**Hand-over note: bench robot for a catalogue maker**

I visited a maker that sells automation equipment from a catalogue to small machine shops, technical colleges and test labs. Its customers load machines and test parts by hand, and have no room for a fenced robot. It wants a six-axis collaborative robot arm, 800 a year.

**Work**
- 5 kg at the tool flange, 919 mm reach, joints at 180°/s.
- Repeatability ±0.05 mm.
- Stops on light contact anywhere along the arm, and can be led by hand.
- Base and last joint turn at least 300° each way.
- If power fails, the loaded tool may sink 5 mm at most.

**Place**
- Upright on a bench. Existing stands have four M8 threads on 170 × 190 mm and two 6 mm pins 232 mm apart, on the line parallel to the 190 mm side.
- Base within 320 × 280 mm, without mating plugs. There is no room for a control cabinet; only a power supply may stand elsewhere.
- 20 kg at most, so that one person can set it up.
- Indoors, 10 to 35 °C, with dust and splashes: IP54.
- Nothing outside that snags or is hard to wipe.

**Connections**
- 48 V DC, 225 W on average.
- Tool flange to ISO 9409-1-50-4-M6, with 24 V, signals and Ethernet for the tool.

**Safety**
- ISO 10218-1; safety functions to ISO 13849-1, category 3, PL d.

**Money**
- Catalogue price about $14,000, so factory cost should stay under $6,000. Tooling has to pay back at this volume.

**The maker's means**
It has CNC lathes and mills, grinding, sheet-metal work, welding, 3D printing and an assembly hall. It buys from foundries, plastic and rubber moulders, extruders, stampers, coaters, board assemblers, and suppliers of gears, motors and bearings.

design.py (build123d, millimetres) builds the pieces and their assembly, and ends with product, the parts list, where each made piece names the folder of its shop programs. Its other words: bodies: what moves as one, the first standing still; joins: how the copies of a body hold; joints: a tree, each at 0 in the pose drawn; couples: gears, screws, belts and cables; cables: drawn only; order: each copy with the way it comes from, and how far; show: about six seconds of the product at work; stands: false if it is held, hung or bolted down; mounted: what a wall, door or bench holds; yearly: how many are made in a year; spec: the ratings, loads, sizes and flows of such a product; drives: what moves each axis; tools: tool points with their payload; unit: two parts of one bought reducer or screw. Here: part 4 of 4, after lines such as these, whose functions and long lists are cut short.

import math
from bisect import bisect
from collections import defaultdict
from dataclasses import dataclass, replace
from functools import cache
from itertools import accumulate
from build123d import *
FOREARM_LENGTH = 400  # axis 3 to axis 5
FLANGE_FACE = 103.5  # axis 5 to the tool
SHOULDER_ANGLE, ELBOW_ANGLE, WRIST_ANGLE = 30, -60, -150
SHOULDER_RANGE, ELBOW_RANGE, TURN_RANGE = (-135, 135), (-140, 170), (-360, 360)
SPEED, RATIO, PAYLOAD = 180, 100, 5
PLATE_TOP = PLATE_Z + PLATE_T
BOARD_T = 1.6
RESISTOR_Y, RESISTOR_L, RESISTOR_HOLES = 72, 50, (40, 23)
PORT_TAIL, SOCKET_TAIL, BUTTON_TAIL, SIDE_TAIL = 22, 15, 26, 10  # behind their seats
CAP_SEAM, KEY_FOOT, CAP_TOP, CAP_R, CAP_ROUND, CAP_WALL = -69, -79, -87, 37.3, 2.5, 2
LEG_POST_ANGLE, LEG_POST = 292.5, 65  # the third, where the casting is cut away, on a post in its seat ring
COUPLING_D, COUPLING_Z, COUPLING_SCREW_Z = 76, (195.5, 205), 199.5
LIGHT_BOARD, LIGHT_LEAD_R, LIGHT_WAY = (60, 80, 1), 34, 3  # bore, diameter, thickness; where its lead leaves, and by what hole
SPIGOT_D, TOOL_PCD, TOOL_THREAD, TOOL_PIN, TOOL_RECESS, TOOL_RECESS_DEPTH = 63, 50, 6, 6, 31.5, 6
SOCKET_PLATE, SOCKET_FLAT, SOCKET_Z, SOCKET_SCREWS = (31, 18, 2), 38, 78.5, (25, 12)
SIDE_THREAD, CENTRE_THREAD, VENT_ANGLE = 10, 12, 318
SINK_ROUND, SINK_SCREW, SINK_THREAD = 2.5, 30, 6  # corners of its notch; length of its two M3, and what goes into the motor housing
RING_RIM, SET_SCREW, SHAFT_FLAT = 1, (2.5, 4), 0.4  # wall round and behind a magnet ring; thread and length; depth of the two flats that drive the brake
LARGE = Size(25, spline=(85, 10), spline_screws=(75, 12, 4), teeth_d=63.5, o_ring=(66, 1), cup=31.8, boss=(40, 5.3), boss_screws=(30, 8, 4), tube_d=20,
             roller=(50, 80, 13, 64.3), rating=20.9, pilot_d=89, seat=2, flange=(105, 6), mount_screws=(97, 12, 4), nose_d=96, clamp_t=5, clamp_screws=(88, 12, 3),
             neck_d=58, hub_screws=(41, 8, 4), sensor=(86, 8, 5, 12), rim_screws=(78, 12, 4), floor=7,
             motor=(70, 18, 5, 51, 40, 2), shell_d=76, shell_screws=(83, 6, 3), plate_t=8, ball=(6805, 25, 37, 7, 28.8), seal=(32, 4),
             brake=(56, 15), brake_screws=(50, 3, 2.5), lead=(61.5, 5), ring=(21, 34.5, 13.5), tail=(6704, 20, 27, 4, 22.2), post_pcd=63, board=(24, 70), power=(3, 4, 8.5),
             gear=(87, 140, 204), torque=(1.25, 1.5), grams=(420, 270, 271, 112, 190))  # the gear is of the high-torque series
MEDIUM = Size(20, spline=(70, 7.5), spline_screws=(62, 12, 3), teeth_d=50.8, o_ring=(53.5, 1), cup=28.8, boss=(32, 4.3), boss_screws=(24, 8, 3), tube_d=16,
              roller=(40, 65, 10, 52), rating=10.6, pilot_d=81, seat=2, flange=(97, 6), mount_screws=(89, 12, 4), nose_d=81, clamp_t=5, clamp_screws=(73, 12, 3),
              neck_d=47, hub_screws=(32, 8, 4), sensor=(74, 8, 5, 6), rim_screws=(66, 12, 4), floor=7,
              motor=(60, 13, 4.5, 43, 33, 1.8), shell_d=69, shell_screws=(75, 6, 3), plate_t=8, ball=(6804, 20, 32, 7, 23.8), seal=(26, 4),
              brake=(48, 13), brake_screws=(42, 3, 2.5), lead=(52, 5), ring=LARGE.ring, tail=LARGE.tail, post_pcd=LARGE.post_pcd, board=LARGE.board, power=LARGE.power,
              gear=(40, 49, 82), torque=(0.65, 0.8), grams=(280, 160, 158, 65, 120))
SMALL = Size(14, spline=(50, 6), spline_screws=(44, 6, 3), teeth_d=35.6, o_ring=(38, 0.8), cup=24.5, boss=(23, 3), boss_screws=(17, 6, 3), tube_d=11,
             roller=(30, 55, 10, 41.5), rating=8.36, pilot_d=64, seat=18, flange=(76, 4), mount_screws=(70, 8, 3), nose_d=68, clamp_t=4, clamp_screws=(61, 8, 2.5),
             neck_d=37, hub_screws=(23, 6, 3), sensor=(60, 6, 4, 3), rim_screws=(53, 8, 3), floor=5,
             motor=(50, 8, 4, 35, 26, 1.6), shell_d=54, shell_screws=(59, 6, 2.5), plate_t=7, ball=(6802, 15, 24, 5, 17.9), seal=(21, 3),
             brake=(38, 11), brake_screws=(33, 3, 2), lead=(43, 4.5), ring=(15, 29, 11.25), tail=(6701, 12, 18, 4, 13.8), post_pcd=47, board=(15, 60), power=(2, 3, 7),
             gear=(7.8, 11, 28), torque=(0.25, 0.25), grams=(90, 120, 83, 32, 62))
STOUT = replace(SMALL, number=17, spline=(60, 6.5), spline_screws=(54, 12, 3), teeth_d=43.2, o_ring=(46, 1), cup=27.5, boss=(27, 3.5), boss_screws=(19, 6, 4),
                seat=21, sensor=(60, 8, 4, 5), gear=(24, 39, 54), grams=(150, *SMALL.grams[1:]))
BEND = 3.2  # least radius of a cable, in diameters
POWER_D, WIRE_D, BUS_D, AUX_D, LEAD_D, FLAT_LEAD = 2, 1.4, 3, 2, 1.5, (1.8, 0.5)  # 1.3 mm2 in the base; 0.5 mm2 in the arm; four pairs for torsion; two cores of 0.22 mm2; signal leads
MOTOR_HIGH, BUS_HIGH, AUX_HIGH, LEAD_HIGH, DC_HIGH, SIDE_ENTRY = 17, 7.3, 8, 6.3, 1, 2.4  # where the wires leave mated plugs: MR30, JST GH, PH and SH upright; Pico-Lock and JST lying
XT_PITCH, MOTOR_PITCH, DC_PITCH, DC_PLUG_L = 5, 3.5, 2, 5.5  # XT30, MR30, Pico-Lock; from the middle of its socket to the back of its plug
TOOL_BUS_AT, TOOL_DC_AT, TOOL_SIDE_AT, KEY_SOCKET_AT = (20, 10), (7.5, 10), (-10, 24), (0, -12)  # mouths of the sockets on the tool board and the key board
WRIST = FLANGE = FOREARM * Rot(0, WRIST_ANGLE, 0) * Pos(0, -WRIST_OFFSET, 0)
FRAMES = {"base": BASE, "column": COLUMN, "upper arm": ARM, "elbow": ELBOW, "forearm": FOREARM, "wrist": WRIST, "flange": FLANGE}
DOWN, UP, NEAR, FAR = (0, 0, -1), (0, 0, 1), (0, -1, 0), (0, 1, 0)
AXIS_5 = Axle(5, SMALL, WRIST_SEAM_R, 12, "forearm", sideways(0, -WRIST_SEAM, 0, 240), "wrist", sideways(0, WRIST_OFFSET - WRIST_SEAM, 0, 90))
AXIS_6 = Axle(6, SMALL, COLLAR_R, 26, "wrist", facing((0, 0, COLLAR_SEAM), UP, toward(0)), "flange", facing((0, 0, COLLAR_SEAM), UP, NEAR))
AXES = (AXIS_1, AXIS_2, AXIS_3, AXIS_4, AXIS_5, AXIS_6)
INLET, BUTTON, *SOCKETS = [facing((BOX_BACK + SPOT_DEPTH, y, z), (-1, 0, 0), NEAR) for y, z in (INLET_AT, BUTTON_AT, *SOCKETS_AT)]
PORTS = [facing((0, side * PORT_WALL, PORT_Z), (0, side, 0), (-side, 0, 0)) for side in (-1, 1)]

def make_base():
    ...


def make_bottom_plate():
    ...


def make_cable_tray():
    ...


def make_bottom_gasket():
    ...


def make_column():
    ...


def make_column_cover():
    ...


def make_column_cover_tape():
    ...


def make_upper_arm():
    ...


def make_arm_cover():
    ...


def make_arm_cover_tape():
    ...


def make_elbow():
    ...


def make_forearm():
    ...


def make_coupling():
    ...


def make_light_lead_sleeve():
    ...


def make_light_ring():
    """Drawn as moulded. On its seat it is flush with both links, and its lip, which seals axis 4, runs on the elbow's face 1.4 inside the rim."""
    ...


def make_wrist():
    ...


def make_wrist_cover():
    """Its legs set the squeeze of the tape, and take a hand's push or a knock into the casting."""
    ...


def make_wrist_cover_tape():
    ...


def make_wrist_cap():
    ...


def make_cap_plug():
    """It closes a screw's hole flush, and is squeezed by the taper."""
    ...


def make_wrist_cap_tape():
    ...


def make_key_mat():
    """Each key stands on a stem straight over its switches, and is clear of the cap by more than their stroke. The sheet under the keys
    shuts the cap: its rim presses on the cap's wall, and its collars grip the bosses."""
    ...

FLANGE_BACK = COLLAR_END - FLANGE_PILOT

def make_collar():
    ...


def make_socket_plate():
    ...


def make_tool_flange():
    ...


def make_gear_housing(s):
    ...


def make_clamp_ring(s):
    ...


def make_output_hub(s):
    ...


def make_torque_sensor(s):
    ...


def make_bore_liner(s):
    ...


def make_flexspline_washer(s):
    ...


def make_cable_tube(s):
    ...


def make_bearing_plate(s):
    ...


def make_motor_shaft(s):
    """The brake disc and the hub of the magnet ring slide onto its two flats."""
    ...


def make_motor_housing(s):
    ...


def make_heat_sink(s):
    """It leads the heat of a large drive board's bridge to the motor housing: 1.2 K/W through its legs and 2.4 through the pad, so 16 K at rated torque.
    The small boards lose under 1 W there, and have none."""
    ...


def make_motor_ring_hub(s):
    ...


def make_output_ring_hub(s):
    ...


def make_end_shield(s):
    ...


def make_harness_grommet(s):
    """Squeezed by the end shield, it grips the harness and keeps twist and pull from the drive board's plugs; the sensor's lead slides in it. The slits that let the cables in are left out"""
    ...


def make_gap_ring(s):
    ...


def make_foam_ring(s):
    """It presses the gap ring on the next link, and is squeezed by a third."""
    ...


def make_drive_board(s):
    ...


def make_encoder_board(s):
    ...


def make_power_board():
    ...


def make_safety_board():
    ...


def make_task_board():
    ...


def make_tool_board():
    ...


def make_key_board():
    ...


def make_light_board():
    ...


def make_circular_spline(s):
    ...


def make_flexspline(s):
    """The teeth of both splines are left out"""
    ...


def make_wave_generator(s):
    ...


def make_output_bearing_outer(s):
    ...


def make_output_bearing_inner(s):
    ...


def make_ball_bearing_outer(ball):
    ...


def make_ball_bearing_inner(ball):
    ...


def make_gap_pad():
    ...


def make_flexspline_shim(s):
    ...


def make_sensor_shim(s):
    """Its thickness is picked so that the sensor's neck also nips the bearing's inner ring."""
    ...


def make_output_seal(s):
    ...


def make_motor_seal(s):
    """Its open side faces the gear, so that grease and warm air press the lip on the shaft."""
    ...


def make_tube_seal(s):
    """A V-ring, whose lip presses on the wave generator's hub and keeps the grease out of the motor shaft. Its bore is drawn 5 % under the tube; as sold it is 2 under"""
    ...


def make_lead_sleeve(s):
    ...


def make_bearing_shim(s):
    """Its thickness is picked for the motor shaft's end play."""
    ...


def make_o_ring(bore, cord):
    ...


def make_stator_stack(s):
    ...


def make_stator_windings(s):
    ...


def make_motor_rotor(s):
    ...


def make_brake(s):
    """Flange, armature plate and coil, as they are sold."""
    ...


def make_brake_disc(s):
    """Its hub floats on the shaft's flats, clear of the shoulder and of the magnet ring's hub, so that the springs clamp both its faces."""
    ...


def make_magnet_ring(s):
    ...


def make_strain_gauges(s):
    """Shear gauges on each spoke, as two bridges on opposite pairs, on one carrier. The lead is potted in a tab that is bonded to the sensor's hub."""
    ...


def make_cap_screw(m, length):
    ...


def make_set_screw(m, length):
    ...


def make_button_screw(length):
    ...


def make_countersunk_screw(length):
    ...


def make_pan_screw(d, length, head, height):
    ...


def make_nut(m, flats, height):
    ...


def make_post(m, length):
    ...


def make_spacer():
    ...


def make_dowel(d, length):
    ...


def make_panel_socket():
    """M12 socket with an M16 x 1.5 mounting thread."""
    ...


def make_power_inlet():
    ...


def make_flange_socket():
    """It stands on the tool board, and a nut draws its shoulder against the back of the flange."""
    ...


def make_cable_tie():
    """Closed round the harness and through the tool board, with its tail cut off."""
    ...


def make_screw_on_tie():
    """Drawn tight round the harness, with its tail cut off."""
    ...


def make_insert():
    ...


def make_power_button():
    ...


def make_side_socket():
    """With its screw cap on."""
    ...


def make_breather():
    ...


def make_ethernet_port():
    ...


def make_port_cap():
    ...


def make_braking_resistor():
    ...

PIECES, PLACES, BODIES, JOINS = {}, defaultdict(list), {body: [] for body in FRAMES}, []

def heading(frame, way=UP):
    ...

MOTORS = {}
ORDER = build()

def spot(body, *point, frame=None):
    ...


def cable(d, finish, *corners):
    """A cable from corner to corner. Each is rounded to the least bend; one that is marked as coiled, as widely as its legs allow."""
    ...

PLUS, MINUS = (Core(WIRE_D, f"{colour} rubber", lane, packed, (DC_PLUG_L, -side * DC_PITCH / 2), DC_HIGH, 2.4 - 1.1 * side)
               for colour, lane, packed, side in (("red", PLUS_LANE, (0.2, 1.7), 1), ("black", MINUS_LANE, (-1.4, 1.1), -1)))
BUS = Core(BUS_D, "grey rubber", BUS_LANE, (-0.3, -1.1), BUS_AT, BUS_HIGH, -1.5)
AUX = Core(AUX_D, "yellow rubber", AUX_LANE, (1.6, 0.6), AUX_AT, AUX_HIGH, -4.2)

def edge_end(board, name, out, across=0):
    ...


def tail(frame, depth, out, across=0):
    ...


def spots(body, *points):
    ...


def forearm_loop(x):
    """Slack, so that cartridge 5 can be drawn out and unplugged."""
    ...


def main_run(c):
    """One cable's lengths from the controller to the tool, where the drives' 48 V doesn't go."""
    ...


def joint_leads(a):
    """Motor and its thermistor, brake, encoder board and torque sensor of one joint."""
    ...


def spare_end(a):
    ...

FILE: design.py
def other_leads():
    """Each is long enough to be plugged in while the bottom plate, the flange or the key board is held clear."""
    grey = BUS.finish
    detour = lambda way, apart: spots("base", (-58 + apart, 68 * way, 50), (-70 + apart, 62 * way, 19))
    leads = [cable(POWER_D, c.finish, *tail(INLET, SOCKET_TAIL, 20, side), *detour(-1, side), *edge_end("power", "inlet", 18 - side, side)[::-1]) for c, side in ((PLUS, 2.5), (MINUS, -2.5))]
    leads += [cable(1.2, grey, *tail(BUTTON, BUTTON_TAIL, 12, 3 * side), *detour(1, side), *edge_end("power", "button", 18 + side, 0.7 * side)[::-1]) for side in (1, -1)]
    for at, socket, swing in zip(SOCKETS, (("safety", "stop"), ("safety", "lines"), ("task", "io")), ((0, 18), (-24, 62), (48, 38))):
        leads += [cable(BUS_D, grey, *tail(at, SOCKET_TAIL, 16), *spots("base", (-100, *swing), (-74, *swing)), *edge_end(*socket, 17)[::-1])]
    for at, name, side in zip(PORTS, ("near port", "far port"), (-1, 1)):
        leads += [cable(BUS_D, "blue rubber", *tail(at, PORT_TAIL, 11), *spots("base", (32, 74 * side, 40), (32, 57 * side, 56)), *edge_end("task", name, 12)[::-1])]
    leads += [cable(2, grey, *edge_end(low, "up", 8), *edge_end(high, "down", 8)[::-1]) for low, high in (("power", "safety"), ("safety", "task"))]
    for side in (1, -1):
        end, z = side * (RESISTOR_L / 2 + 8), PLATE_TOP + 7
        leads += [cable(2, "white rubber", spot("base", end, RESISTOR_Y, z), spot("base", end + 8 * side, RESISTOR_Y, z), spot("base", end + 8 * side, 56, 18),
                        *edge_end("power", "resistor", 11, -side * XT_PITCH / 2)[::-1])]
    leads += [cable(LEAD_D, "white rubber", *spots("base", (-18, RESISTOR_Y - 8, 10), (-18, 58, 10), (-22, 52, 18)), *edge_end("power", "cut-out", 3)[::-1])]
    ring_z = COUPLING_Z[0] - FOREARM_LENGTH
    leads += [cable(LEAD_D, grey, spot("forearm", LIGHT_LEAD_R, 0, ring_z), *spots("forearm", (LIGHT_LEAD_R, 0, ring_z + 16), (31, 0, ring_z + 40), (28, 0, -132)), *forearm_loop(6), spot("forearm", 14, 46, -41),
                    spot("forearm", 4, 62, -10), *spare_end(AXIS_5)[::-1])]
    keys = spare_end(AXIS_6)
    z = CAP_SEAM + LEAD_HIGH + BEND * LEAD_D + 1.3
    leads += [cable(LEAD_D, grey, *keys, *spots("wrist", (0, -33, z), (-22, -26, z), (-14, -12, z), (*KEY_SOCKET_AT, z), (*KEY_SOCKET_AT, CAP_SEAM + LEAD_HIGH)))]
    (x, y), z = TOOL_SIDE_AT, FLANGE_BACK - BOARD_T - LEAD_D
    way = ((0, SIDE_TAIL - SOCKET_FLAT - SOCKET_PLATE[2], SOCKET_Z), (0, -24.5, SOCKET_Z), (-22, -20, 80), (-27, 0, 80), (x - 9, y, z), (x, y, z))
    return leads + [cable(LEAD_D, grey, *spots("flange", *way))]


def hinge(a):
    parent, child = sorted((a.carrier, a.driven), key=list(FRAMES).index)
    (low, high), posed = {2: (SHOULDER_RANGE, SHOULDER_ANGLE), 3: (ELBOW_RANGE, ELBOW_ANGLE), 5: (TURN_RANGE, WRIST_ANGLE)}.get(a.number, (TURN_RANGE, 0))
    return {"name": f"axis {a.number}", "type": "hinge", "on": parent, "moves": child, "at": [round(v, 4) for v in (a.fixed * Pos(0, 0, a.size.roller_z)).position],
            "axis": heading(a.fixed, UP if a.number in (4, 6) else DOWN), "range": [low - posed, high - posed]}


def rotor_hinge(a):
    return {"name": f"motor {a.number}", "type": "hinge", "on": a.carrier, "moves": f"rotor {a.number}", "at": [round(v, 4) for v in (a.fixed * Pos(0, 0, a.size.front_ball)).position], "axis": hinge(a)["axis"]}


if __name__ == "__main__":
    assembly = Compound(children=[
        *[at * make_base() for at in PLACES["Base"]],  # Base
        *[at * make_column() for at in PLACES["Column"]],  # Column
        *[at * make_upper_arm() for at in PLACES["Upper arm"]],  # Upper arm
        *[at * make_elbow() for at in PLACES["Elbow"]],  # Elbow
        *[at * make_forearm() for at in PLACES["Forearm"]],  # Forearm
        *[at * make_wrist() for at in PLACES["Wrist"]],  # Wrist
        *[at * make_power_inlet() for at in PLACES["Power inlet"]],  # Power inlet
        *[at * make_panel_socket() for at in PLACES["Panel socket"]],  # Panel socket
        *[at * make_power_button() for at in PLACES["Power button"]],  # Power button
        *[at * make_breather() for at in PLACES["Breather"]],  # Breather
        *[at * make_ethernet_port() for at in PLACES["Ethernet port"]],  # Ethernet port
        *[at * make_port_cap() for at in PLACES["Port cap"]],  # Port cap
        *[at * make_countersunk_screw(8) for at in PLACES["Countersunk screw M3x8"]],  # Countersunk screw M3x8
        *[at * make_dowel(4, 12) for at in PLACES["Dowel 4x12"]],  # Dowel 4x12
        *[at * make_gear_housing(LARGE) for at in PLACES["Gear housing 25"]],  # Gear housing 25
        *[at * make_output_bearing_inner(LARGE) for at in PLACES["Output bearing inner 25"]],  # Output bearing inner 25
        *[at * make_output_bearing_outer(LARGE) for at in PLACES["Output bearing outer 25"]],  # Output bearing outer 25
        *[at * make_o_ring(80.5, 1) for at in PLACES["O-ring 80.5x1"]],  # O-ring 80.5x1
        *[at * make_clamp_ring(LARGE) for at in PLACES["Clamp ring 25"]],  # Clamp ring 25
        *[at * make_output_seal(LARGE) for at in PLACES["Output seal 25"]],  # Output seal 25
        *[at * make_cap_screw(3, 8) for at in PLACES["Screw M3x8"]],  # Screw M3x8
        *[at * make_output_hub(LARGE) for at in PLACES["Output hub 25"]],  # Output hub 25
        *[at * make_cable_tube(LARGE) for at in PLACES["Cable tube 25"]],  # Cable tube 25
        *[at * make_torque_sensor(LARGE) for at in PLACES["Torque sensor 25"]],  # Torque sensor 25
        *[at * make_strain_gauges(LARGE) for at in PLACES["Strain gauges 25"]],  # Strain gauges 25
        *[at * make_bore_liner(LARGE) for at in PLACES["Bore liner 25"]],  # Bore liner 25
        *[at * make_sensor_shim(LARGE) for at in PLACES["Sensor shim 25"]],  # Sensor shim 25
        *[at * make_cap_screw(4, 16) for at in PLACES["Screw M4x16"]],  # Screw M4x16
        *[at * make_flexspline(LARGE) for at in PLACES["Flexspline 25"]],  # Flexspline 25
        *[at * make_flexspline_washer(LARGE) for at in PLACES["Flexspline washer 25"]],  # Flexspline washer 25
        *[at * make_flexspline_shim(LARGE) for at in PLACES["Flexspline shim 25"]],  # Flexspline shim 25
        *[at * make_cap_screw(4, 14) for at in PLACES["Screw M4x14"]],  # Screw M4x14
        *[at * make_tube_seal(LARGE) for at in PLACES["Tube seal 25"]],  # Tube seal 25
        *[at * make_o_ring(66, 1) for at in PLACES["O-ring 66x1"]],  # O-ring 66x1
        *[at * make_circular_spline(LARGE) for at in PLACES["Circular spline 25"]],  # Circular spline 25
        *[at * make_motor_shaft(LARGE) for at in PLACES["Motor shaft 25"]],  # Motor shaft 25
        *[at * make_bearing_plate(LARGE) for at in PLACES["Bearing plate 25"]],  # Bearing plate 25
        *[at * make_motor_rotor(LARGE) for at in PLACES["Motor rotor 25"]],  # Motor rotor 25
        *[at * make_motor_seal(LARGE) for at in PLACES["Motor seal 25"]],  # Motor seal 25
        *[at * make_wave_generator(LARGE) for at in PLACES["Wave generator 25"]],  # Wave generator 25
        *[at * make_ball_bearing_inner(LARGE.ball) for at in PLACES["Motor bearing inner 25"]],  # Motor bearing inner 25
        *[at * make_ball_bearing_outer(LARGE.ball) for at in PLACES["Motor bearing outer 25"]],  # Motor bearing outer 25
        *[at * make_cap_screw(4, 20) for at in PLACES["Screw M4x20"]],  # Screw M4x20
        *[at * make_motor_housing(LARGE) for at in PLACES["Motor housing 25"]],  # Motor housing 25
        *[at * make_stator_stack(LARGE) for at in PLACES["Stator stack 25"]],  # Stator stack 25
        *[at * make_stator_windings(LARGE) for at in PLACES["Stator windings 25"]],  # Stator windings 25
        *[at * make_bearing_shim(LARGE) for at in PLACES["Bearing shim 25"]],  # Bearing shim 25
        *[at * make_lead_sleeve(LARGE) for at in PLACES["Lead sleeve 25"]],  # Lead sleeve 25
        *[at * make_post(2.5, 23) for at in PLACES["Post M2.5x23"]],  # Post M2.5x23
        *[at * make_brake_disc(LARGE) for at in PLACES["Brake disc 25"]],  # Brake disc 25
        *[at * make_brake(LARGE) for at in PLACES["Brake 25"]],  # Brake 25
        *[at * make_cap_screw(2.5, 20) for at in PLACES["Screw M2.5x20"]],  # Screw M2.5x20
        *[at * make_set_screw(*SET_SCREW) for at in PLACES["Set screw M2.5x4"]],  # Set screw M2.5x4
        *[at * make_set_screw(*SET_SCREW) for at in PLACES["Soft-tipped set screw M2.5x4"]],  # Soft-tipped set screw M2.5x4
        *[at * make_motor_ring_hub(LARGE) for at in PLACES["Motor ring hub 25"]],  # Motor ring hub 25
        *[at * make_magnet_ring(LARGE) for at in PLACES["Motor magnet ring 25"]],  # Motor magnet ring 25
        *[at * make_encoder_board(LARGE) for at in PLACES["Encoder board 25"]],  # Encoder board 25
        *[at * make_post(2.5, 8) for at in PLACES["Post M2.5x8"]],  # Post M2.5x8
        *[at * make_output_ring_hub(LARGE) for at in PLACES["Output ring hub 25"]],  # Output ring hub 25
        *[at * make_magnet_ring(LARGE) for at in PLACES["Output magnet ring 25"]],  # Output magnet ring 25
        *[at * make_drive_board(LARGE) for at in PLACES["Drive board 25"]],  # Drive board 25
        *[at * make_post(2.5, 6) for at in PLACES["Post M2.5x6"]],  # Post M2.5x6
        *[at * make_heat_sink(LARGE) for at in PLACES["Heat sink 25"]],  # Heat sink 25
        *[at * make_cap_screw(3, SINK_SCREW) for at in PLACES["Screw M3x30"]],  # Screw M3x30
        *[at * make_gap_pad() for at in PLACES["Gap pad"]],  # Gap pad
        *[at * make_end_shield(LARGE) for at in PLACES["End shield 25"]],  # End shield 25
        *[at * make_ball_bearing_inner(LARGE.tail) for at in PLACES["Encoder bearing inner 25"]],  # Encoder bearing inner 25
        *[at * make_ball_bearing_outer(LARGE.tail) for at in PLACES["Encoder bearing outer 25"]],  # Encoder bearing outer 25
        *[at * make_pan_screw(2.5, 6, 5, 2.1) for at in PLACES["Pan screw M2.5x6"]],  # Pan screw M2.5x6
        *[at * make_harness_grommet(LARGE) for at in PLACES["Harness grommet 25"]],  # Harness grommet 25
        *[at * make_pan_screw(2.5, 5, 5, 2.1) for at in PLACES["Pan screw M2.5x5"]],  # Pan screw M2.5x5
        *[at * make_cap_screw(4, 12) for at in PLACES["Screw M4x12"]],  # Screw M4x12
        *[at * make_foam_ring(LARGE) for at in PLACES["Foam ring 25"]],  # Foam ring 25
        *[at * make_gap_ring(LARGE) for at in PLACES["Gap ring 25"]],  # Gap ring 25
        *[at * make_coupling() for at in PLACES["Coupling"]],  # Coupling
        *[at * make_light_board() for at in PLACES["Light board"]],  # Light board
        *[at * make_light_lead_sleeve() for at in PLACES["Light lead sleeve"]],  # Light lead sleeve
        *[at * make_gear_housing(MEDIUM) for at in PLACES["Gear housing 20"]],  # Gear housing 20
        *[at * make_output_bearing_inner(MEDIUM) for at in PLACES["Output bearing inner 20"]],  # Output bearing inner 20
        *[at * make_output_bearing_outer(MEDIUM) for at in PLACES["Output bearing outer 20"]],  # Output bearing outer 20
        *[at * make_o_ring(65.5, 1) for at in PLACES["O-ring 65.5x1"]],  # O-ring 65.5x1
        *[at * make_clamp_ring(MEDIUM) for at in PLACES["Clamp ring 20"]],  # Clamp ring 20
        *[at * make_output_seal(MEDIUM) for at in PLACES["Output seal 20"]],  # Output seal 20
        *[at * make_output_hub(MEDIUM) for at in PLACES["Output hub 20"]],  # Output hub 20
        *[at * make_cable_tube(MEDIUM) for at in PLACES["Cable tube 20"]],  # Cable tube 20
        *[at * make_torque_sensor(MEDIUM) for at in PLACES["Torque sensor 20"]],  # Torque sensor 20
        *[at * make_strain_gauges(MEDIUM) for at in PLACES["Strain gauges 20"]],  # Strain gauges 20
        *[at * make_bore_liner(MEDIUM) for at in PLACES["Bore liner 20"]],  # Bore liner 20
        *[at * make_sensor_shim(MEDIUM) for at in PLACES["Sensor shim 20"]],  # Sensor shim 20
        *[at * make_flexspline(MEDIUM) for at in PLACES["Flexspline 20"]],  # Flexspline 20
        *[at * make_flexspline_washer(MEDIUM) for at in PLACES["Flexspline washer 20"]],  # Flexspline washer 20
        *[at * make_flexspline_shim(MEDIUM) for at in PLACES["Flexspline shim 20"]],  # Flexspline shim 20
        *[at * make_cap_screw(3, 12) for at in PLACES["Screw M3x12"]],  # Screw M3x12
        *[at * make_tube_seal(MEDIUM) for at in PLACES["Tube seal 20"]],  # Tube seal 20
        *[at * make_o_ring(53.5, 1) for at in PLACES["O-ring 53.5x1"]],  # O-ring 53.5x1
        *[at * make_circular_spline(MEDIUM) for at in PLACES["Circular spline 20"]],  # Circular spline 20
        *[at * make_motor_shaft(MEDIUM) for at in PLACES["Motor shaft 20"]],  # Motor shaft 20
        *[at * make_bearing_plate(MEDIUM) for at in PLACES["Bearing plate 20"]],  # Bearing plate 20
        *[at * make_motor_rotor(MEDIUM) for at in PLACES["Motor rotor 20"]],  # Motor rotor 20
        *[at * make_motor_seal(MEDIUM) for at in PLACES["Motor seal 20"]],  # Motor seal 20
        *[at * make_wave_generator(MEDIUM) for at in PLACES["Wave generator 20"]],  # Wave generator 20
        *[at * make_ball_bearing_inner(MEDIUM.ball) for at in PLACES["Motor bearing inner 20"]],  # Motor bearing inner 20
        *[at * make_ball_bearing_outer(MEDIUM.ball) for at in PLACES["Motor bearing outer 20"]],  # Motor bearing outer 20
        *[at * make_cap_screw(3, 16) for at in PLACES["Screw M3x16"]],  # Screw M3x16
        *[at * make_motor_housing(MEDIUM) for at in PLACES["Motor housing 20"]],  # Motor housing 20
        *[at * make_stator_stack(MEDIUM) for at in PLACES["Stator stack 20"]],  # Stator stack 20
        *[at * make_stator_windings(MEDIUM) for at in PLACES["Stator windings 20"]],  # Stator windings 20
        *[at * make_bearing_shim(MEDIUM) for at in PLACES["Bearing shim 20"]],  # Bearing shim 20
        *[at * make_post(2.5, 21) for at in PLACES["Post M2.5x21"]],  # Post M2.5x21
        *[at * make_brake_disc(MEDIUM) for at in PLACES["Brake disc 20"]],  # Brake disc 20
        *[at * make_brake(MEDIUM) for at in PLACES["Brake 20"]],  # Brake 20
        *[at * make_motor_ring_hub(MEDIUM) for at in PLACES["Motor ring hub 20"]],  # Motor ring hub 20
        *[at * make_output_ring_hub(MEDIUM) for at in PLACES["Output ring hub 20"]],  # Output ring hub 20
        *[at * make_heat_sink(MEDIUM) for at in PLACES["Heat sink 20"]],  # Heat sink 20
        *[at * make_foam_ring(MEDIUM) for at in PLACES["Foam ring 20"]],  # Foam ring 20
        *[at * make_gap_ring(MEDIUM) for at in PLACES["Gap ring 20"]],  # Gap ring 20
        *[at * make_dowel(3, 8) for at in PLACES["Dowel 3x8"]],  # Dowel 3x8
        *[at * make_gear_housing(STOUT) for at in PLACES["Gear housing 17"]],  # Gear housing 17
        *[at * make_output_bearing_inner(SMALL) for at in PLACES["Output bearing inner 14"]],  # Output bearing inner 14
        *[at * make_output_bearing_outer(SMALL) for at in PLACES["Output bearing outer 14"]],  # Output bearing outer 14
        *[at * make_o_ring(55.5, 1) for at in PLACES["O-ring 55.5x1"]],  # O-ring 55.5x1
        *[at * make_clamp_ring(SMALL) for at in PLACES["Clamp ring 14"]],  # Clamp ring 14
        *[at * make_output_seal(SMALL) for at in PLACES["Output seal 14"]],  # Output seal 14
        *[at * make_cap_screw(2.5, 8) for at in PLACES["Screw M2.5x8"]],  # Screw M2.5x8
        *[at * make_output_hub(STOUT) for at in PLACES["Output hub 17"]],  # Output hub 17
        *[at * make_cable_tube(STOUT) for at in PLACES["Cable tube 17"]],  # Cable tube 17
        *[at * make_torque_sensor(STOUT) for at in PLACES["Torque sensor 17"]],  # Torque sensor 17
        *[at * make_strain_gauges(STOUT) for at in PLACES["Strain gauges 17"]],  # Strain gauges 17
        *[at * make_bore_liner(STOUT) for at in PLACES["Bore liner 17"]],  # Bore liner 17
        *[at * make_sensor_shim(SMALL) for at in PLACES["Sensor shim 14"]],  # Sensor shim 14
        *[at * make_flexspline(STOUT) for at in PLACES["Flexspline 17"]],  # Flexspline 17
        *[at * make_flexspline_washer(STOUT) for at in PLACES["Flexspline washer 17"]],  # Flexspline washer 17
        *[at * make_flexspline_shim(STOUT) for at in PLACES["Flexspline shim 17"]],  # Flexspline shim 17
        *[at * make_tube_seal(SMALL) for at in PLACES["Tube seal 14"]],  # Tube seal 14
        *[at * make_o_ring(46, 1) for at in PLACES["O-ring 46x1"]],  # O-ring 46x1
        *[at * make_circular_spline(STOUT) for at in PLACES["Circular spline 17"]],  # Circular spline 17
        *[at * make_motor_shaft(SMALL) for at in PLACES["Motor shaft 14"]],  # Motor shaft 14
        *[at * make_bearing_plate(STOUT) for at in PLACES["Bearing plate 17"]],  # Bearing plate 17
        *[at * make_motor_rotor(SMALL) for at in PLACES["Motor rotor 14"]],  # Motor rotor 14
        *[at * make_motor_seal(SMALL) for at in PLACES["Motor seal 14"]],  # Motor seal 14
        *[at * make_wave_generator(STOUT) for at in PLACES["Wave generator 17"]],  # Wave generator 17
        *[at * make_ball_bearing_inner(SMALL.ball) for at in PLACES["Motor bearing inner 14"]],  # Motor bearing inner 14
        *[at * make_ball_bearing_outer(SMALL.ball) for at in PLACES["Motor bearing outer 14"]],  # Motor bearing outer 14
        *[at * make_motor_housing(SMALL) for at in PLACES["Motor housing 14"]],  # Motor housing 14

        *[at * make_stator_stack(SMALL) for at in PLACES["Stator stack 14"]],  # Stator stack 14
        *[at * make_stator_windings(SMALL) for at in PLACES["Stator windings 14"]],  # Stator windings 14
        *[at * make_bearing_shim(SMALL) for at in PLACES["Bearing shim 14"]],  # Bearing shim 14
        *[at * make_lead_sleeve(SMALL) for at in PLACES["Lead sleeve 14"]],  # Lead sleeve 14
        *[at * make_post(2.5, 19) for at in PLACES["Post M2.5x19"]],  # Post M2.5x19
        *[at * make_brake_disc(SMALL) for at in PLACES["Brake disc 14"]],  # Brake disc 14
        *[at * make_brake(SMALL) for at in PLACES["Brake 14"]],  # Brake 14
        *[at * make_cap_screw(2, 14) for at in PLACES["Screw M2x14"]],  # Screw M2x14
        *[at * make_motor_ring_hub(SMALL) for at in PLACES["Motor ring hub 14"]],  # Motor ring hub 14
        *[at * make_magnet_ring(SMALL) for at in PLACES["Motor magnet ring 14"]],  # Motor magnet ring 14
        *[at * make_encoder_board(SMALL) for at in PLACES["Encoder board 14"]],  # Encoder board 14
        *[at * make_output_ring_hub(SMALL) for at in PLACES["Output ring hub 14"]],  # Output ring hub 14
        *[at * make_magnet_ring(SMALL) for at in PLACES["Output magnet ring 14"]],  # Output magnet ring 14
        *[at * make_drive_board(SMALL) for at in PLACES["Drive board 14"]],  # Drive board 14
        *[at * make_end_shield(SMALL) for at in PLACES["End shield 14"]],  # End shield 14
        *[at * make_ball_bearing_inner(SMALL.tail) for at in PLACES["Encoder bearing inner 14"]],  # Encoder bearing inner 14
        *[at * make_ball_bearing_outer(SMALL.tail) for at in PLACES["Encoder bearing outer 14"]],  # Encoder bearing outer 14
        *[at * make_harness_grommet(SMALL) for at in PLACES["Harness grommet 14"]],  # Harness grommet 14
        *[at * make_cap_screw(3, 10) for at in PLACES["Screw M3x10"]],  # Screw M3x10
        *[at * make_countersunk_screw(10) for at in PLACES["Countersunk screw M3x10"]],  # Countersunk screw M3x10
        *[at * make_light_ring() for at in PLACES["Light ring"]],  # Light ring
        *[at * make_gear_housing(SMALL) for at in PLACES["Gear housing 14"]],  # Gear housing 14
        *[at * make_output_hub(SMALL) for at in PLACES["Output hub 14"]],  # Output hub 14
        *[at * make_cable_tube(SMALL) for at in PLACES["Cable tube 14"]],  # Cable tube 14
        *[at * make_torque_sensor(SMALL) for at in PLACES["Torque sensor 14"]],  # Torque sensor 14
        *[at * make_strain_gauges(SMALL) for at in PLACES["Strain gauges 14"]],  # Strain gauges 14
        *[at * make_bore_liner(SMALL) for at in PLACES["Bore liner 14"]],  # Bore liner 14
        *[at * make_cap_screw(3, 14) for at in PLACES["Screw M3x14"]],  # Screw M3x14
        *[at * make_flexspline(SMALL) for at in PLACES["Flexspline 14"]],  # Flexspline 14
        *[at * make_flexspline_washer(SMALL) for at in PLACES["Flexspline washer 14"]],  # Flexspline washer 14
        *[at * make_flexspline_shim(SMALL) for at in PLACES["Flexspline shim 14"]],  # Flexspline shim 14
        *[at * make_o_ring(38, 0.8) for at in PLACES["O-ring 38x0.8"]],  # O-ring 38x0.8
        *[at * make_circular_spline(SMALL) for at in PLACES["Circular spline 14"]],  # Circular spline 14
        *[at * make_bearing_plate(SMALL) for at in PLACES["Bearing plate 14"]],  # Bearing plate 14
        *[at * make_wave_generator(SMALL) for at in PLACES["Wave generator 14"]],  # Wave generator 14
        *[at * make_foam_ring(SMALL) for at in PLACES["Foam ring 14"]],  # Foam ring 14
        *[at * make_gap_ring(SMALL) for at in PLACES["Gap ring 14"]],  # Gap ring 14
        *[at * make_screw_on_tie() for at in PLACES["Screw-on tie"]],  # Screw-on tie
        *[at * make_post(3, 50) for at in PLACES["Post M3x50"]],  # Post M3x50
        *[at * make_post(3, LEG_POST) for at in PLACES["Post M3x65"]],  # Post M3x65
        *[at * make_side_socket() for at in PLACES["Side socket"]],  # Side socket
        *[at * make_nut(SIDE_THREAD, 12, 2.5) for at in PLACES["Socket nut"]],  # Socket nut
        *[at * make_socket_plate() for at in PLACES["Socket plate"]],  # Socket plate
        *[at * make_collar() for at in PLACES["Collar"]],  # Collar
        *[at * make_pan_screw(2, 5, 4, 1.6) for at in PLACES["Pan screw M2x5"]],  # Pan screw M2x5
        *[at * make_flange_socket() for at in PLACES["Flange socket"]],  # Flange socket
        *[at * make_nut(CENTRE_THREAD, 14, 2) for at in PLACES["Flange socket nut"]],  # Flange socket nut
        *[at * make_tool_board() for at in PLACES["Tool board"]],  # Tool board
        *[at * make_cable_tie() for at in PLACES["Cable tie"]],  # Cable tie
        *[at * make_tool_flange() for at in PLACES["Tool flange"]],  # Tool flange
        *[at * make_spacer() for at in PLACES["Spacer M3x10"]],  # Spacer M3x10
        *[at * make_braking_resistor() for at in PLACES["Braking resistor"]],  # Braking resistor
        *[at * make_bottom_plate() for at in PLACES["Bottom plate"]],  # Bottom plate
        *[at * make_bottom_gasket() for at in PLACES["Bottom gasket"]],  # Bottom gasket
        *[at * make_button_screw(6) for at in PLACES["Button screw M3x6"]],  # Button screw M3x6
        *[at * make_button_screw(8) for at in PLACES["Button screw M3x8"]],  # Button screw M3x8
        *[at * make_nut(3, 5.5, 2.4) for at in PLACES["Nut M3"]],  # Nut M3
        *[at * make_post(3, 20) for at in PLACES["Post M3x20"]],  # Post M3x20
        *[at * make_post(3, 15) for at in PLACES["Post M3x15"]],  # Post M3x15
        *[at * make_post(3, 8) for at in PLACES["Post M3x8"]],  # Post M3x8
        *[at * make_cable_tray() for at in PLACES["Cable tray"]],  # Cable tray
        *[at * make_power_board() for at in PLACES["Power board"]],  # Power board
        *[at * make_safety_board() for at in PLACES["Safety board"]],  # Safety board
        *[at * make_task_board() for at in PLACES["Task board"]],  # Task board
        *[at * make_wrist_cover() for at in PLACES["Wrist cover"]],  # Wrist cover
        *[at * make_wrist_cover_tape() for at in PLACES["Wrist cover tape"]],  # Wrist cover tape
        *[at * make_column_cover() for at in PLACES["Column cover"]],  # Column cover
        *[at * make_column_cover_tape() for at in PLACES["Column cover tape"]],  # Column cover tape
        *[at * make_arm_cover() for at in PLACES["Arm cover"]],  # Arm cover
        *[at * make_arm_cover_tape() for at in PLACES["Arm cover tape"]],  # Arm cover tape
        *[at * make_wrist_cap() for at in PLACES["Wrist cap"]],  # Wrist cap
        *[at * make_wrist_cap_tape() for at in PLACES["Wrist cap tape"]],  # Wrist cap tape
        *[at * make_key_mat() for at in PLACES["Key mat"]],  # Key mat
        *[at * make_key_board() for at in PLACES["Key board"]],  # Key board
        *[at * make_insert() for at in PLACES["Insert M2.5x4"]],  # Insert M2.5x4
        *[at * make_cap_plug() for at in PLACES["Cap plug"]],  # Cap plug
    ])

product = {
    "name": "Six-axis collaborative robot arm",
    "yearly": 800,
    "pieces": PIECES,
    "bodies": BODIES,
    "joins": JOINS,
    "joints": [*map(hinge, AXES), *map(rotor_hinge, AXES)],
    # A flexspline turns against its wave generator; at axes 1 and 3 the motor rides on the link that moves
    "couples": [{"follows": f"motor {a.number}", "drive": f"axis {a.number}", "ratio": -RATIO if hinge(a)["on"] == a.carrier else RATIO,
                 "between": MOTORS[a.number]["gear"], "unit": True} for a in AXES],
    "drives": [{"joint": f"axis {a.number}", "by": MOTORS[a.number]["by"], "rated": a.size.rated, "peak": a.size.peak, "speed": SPEED, "brake": True} for a in AXES],
    "tools": [{"on": "Tool flange-1", "at": [round(v, 2) for v in (FLANGE * Pos(0, 0, FLANGE_FACE)).position], "payload_kg": PAYLOAD}],
    # Rails
    #   48 V, 8.5 A (15 A for a second): outside supply > inlet > red and black wires, 1.3 mm2 > power board, fuse 15 A
    #   48 V arm, which a stop cuts: two main switches in series, and a resistor that charges it > shunt > slow fuse 10 A > red and black wires > the bridges of drive boards 1 to 6 in turn
    #     As far as board 3 a pole has three wires of 0.5 mm2 and three contacts, 15 A; beyond it two, 11 A, for the wrist's 8.7 A at peak. Moves are planned within the supply's
    #     current, so that no drive gives its peak torque at full speed; both safety channels read the shunt and cut the rail above it
    #   48 V logic, 0.8 A, which a stop leaves on: fuse 2 A > yellow lead > each drive board > tool board; it returns by the black wire
    #   24 V, 3.3 A: converter on the power board > safety and task boards by the two links > an electronic fuse on each > stop button, safety lines, inputs and outputs
    #   24 V brakes, 1.6 A of that, which a stop cuts: two switches in series, fuse 2 A > yellow lead > brake and gate driver of each joint; it returns by the black wire
    #   5 V, 0.4 A, and 3.3 V: converter from the logic rail and regulator on each drive board > its controller, first strain bridge, keys or light, and the encoder board,
    #     whose own regulator feeds channel B and the second bridge
    #   24 V tool, 1 A: converter from the logic rail on the tool board > side socket by its lead
    # Loads
    #   Motors, 8.2 A (axes 1, 2), 5.5 A (3), 3.4 A (4 to 6), 2.5 times that at peak: three-phase bridge of the joint's drive board, a shunt in each leg > three orange wires
    #     A thermistor beside the bridge and one in the winding (thin white lead > encoder board) take the current back from 100 C
    #   Brakes, 24 V 0.25 A: brake rail > blue lead > switch on the drive board, which is read back and opens when the rail falls; a diode and a suppressor across the coil end its current
    #   Encoders: one reader of the motor's ring and two of the output's, on the encoder board > white lead > drive board
    #     A divider of 1 and 2 kohm takes the one signal that swings to 5 V down to its pin's 3.3 V
    #   Torque sensors: two strain gauge bridges > flat lead through the cable tube > drive board; the second goes on by the white lead to the encoder board
    #   Safety channel A: first bridge and its converter, motor's reader and first output reader > drive board's controller > CAN bus > controller A of the safety board
    #   Safety channel B: second bridge and its converter, second output reader > encoder board's controller > RS-485 bus > controller B. A difference or a silence stops the arm
    #   Light ring: light board > grey lead > drive board 5. Keys: key board > grey lead > drive board 6
    #   Two buses, each with 120 ohm at both ends, and the tool's Ethernet: task board > grey cable, four pairs > each drive board > tool board > flange socket
    #   Stop button: its socket > grey lead > two channels on the safety board > link > main and brake switches open, the motors lose power and the brakes close
    #   Rescue button, on the same socket: while it is held, only the brake switches shut, and the keys free one joint at a time
    #   Braking resistor, 3.9 ohm: chopper on the power board > two white wires; its thermal cut-out > white lead > main switch A. On and off button: two grey wires > power board
    # A lead of several cores is drawn as one cable and ends at its socket's mouth; the plugs, and the one that parts the length in the upper arm, are left out
    "cables": [*(length for core in (PLUS, MINUS, BUS, AUX) for length in main_run(core)), *(lead for a in AXES for lead in joint_leads(a)), *other_leads()],
    # Cables are threaded through each cartridge on the bench with the crimped contacts of one end bare; these then click into their housing, and are plugged in
    # before the end shield goes on. Beyond each joint the harness is laid in its coil with the joint in the middle of its range, and tied.
    # Gears are greased; every machine screw is set in a sealing thread locker, and the socket plate and the tool flange
    # on a face sealant; with each pair of zero marks in line, the encoders' readings are stored; the steps name only the pieces
    "order": ORDER,
    "show": [{"move": {"axis 1": -50, "axis 2": -55, "axis 3": -35, "axis 5": 90}, "seconds": 1.2},
             {"move": {"axis 2": -75, "axis 3": -30, "axis 5": 105}, "seconds": 0.6},
             {"move": {"axis 2": -55, "axis 3": -35, "axis 5": 90}, "seconds": 0.5},
             {"move": {"axis 1": 50, "axis 6": 180}, "seconds": 1.1},
             {"move": {"axis 2": -75, "axis 3": -30, "axis 5": 105, "axis 6": 270}, "seconds": 0.6},
             {"move": {"axis 1": 20, "axis 2": -20, "axis 3": -10, "axis 4": 90, "axis 5": 80, "axis 6": 360}, "seconds": 1},
             {"move": {"axis 1": 0, "axis 2": 0, "axis 3": 0, "axis 4": 0, "axis 5": 0, "axis 6": 180}, "seconds": 1}],
    "stands": False,
    "mounted": ["Base-1"],
    "spec": {"grams": 17500, "volts": 48, "watts": 225, "ip": 54, "mates": [["Tool flange-1", f"PCD {TOOL_PCD}"]]},
}
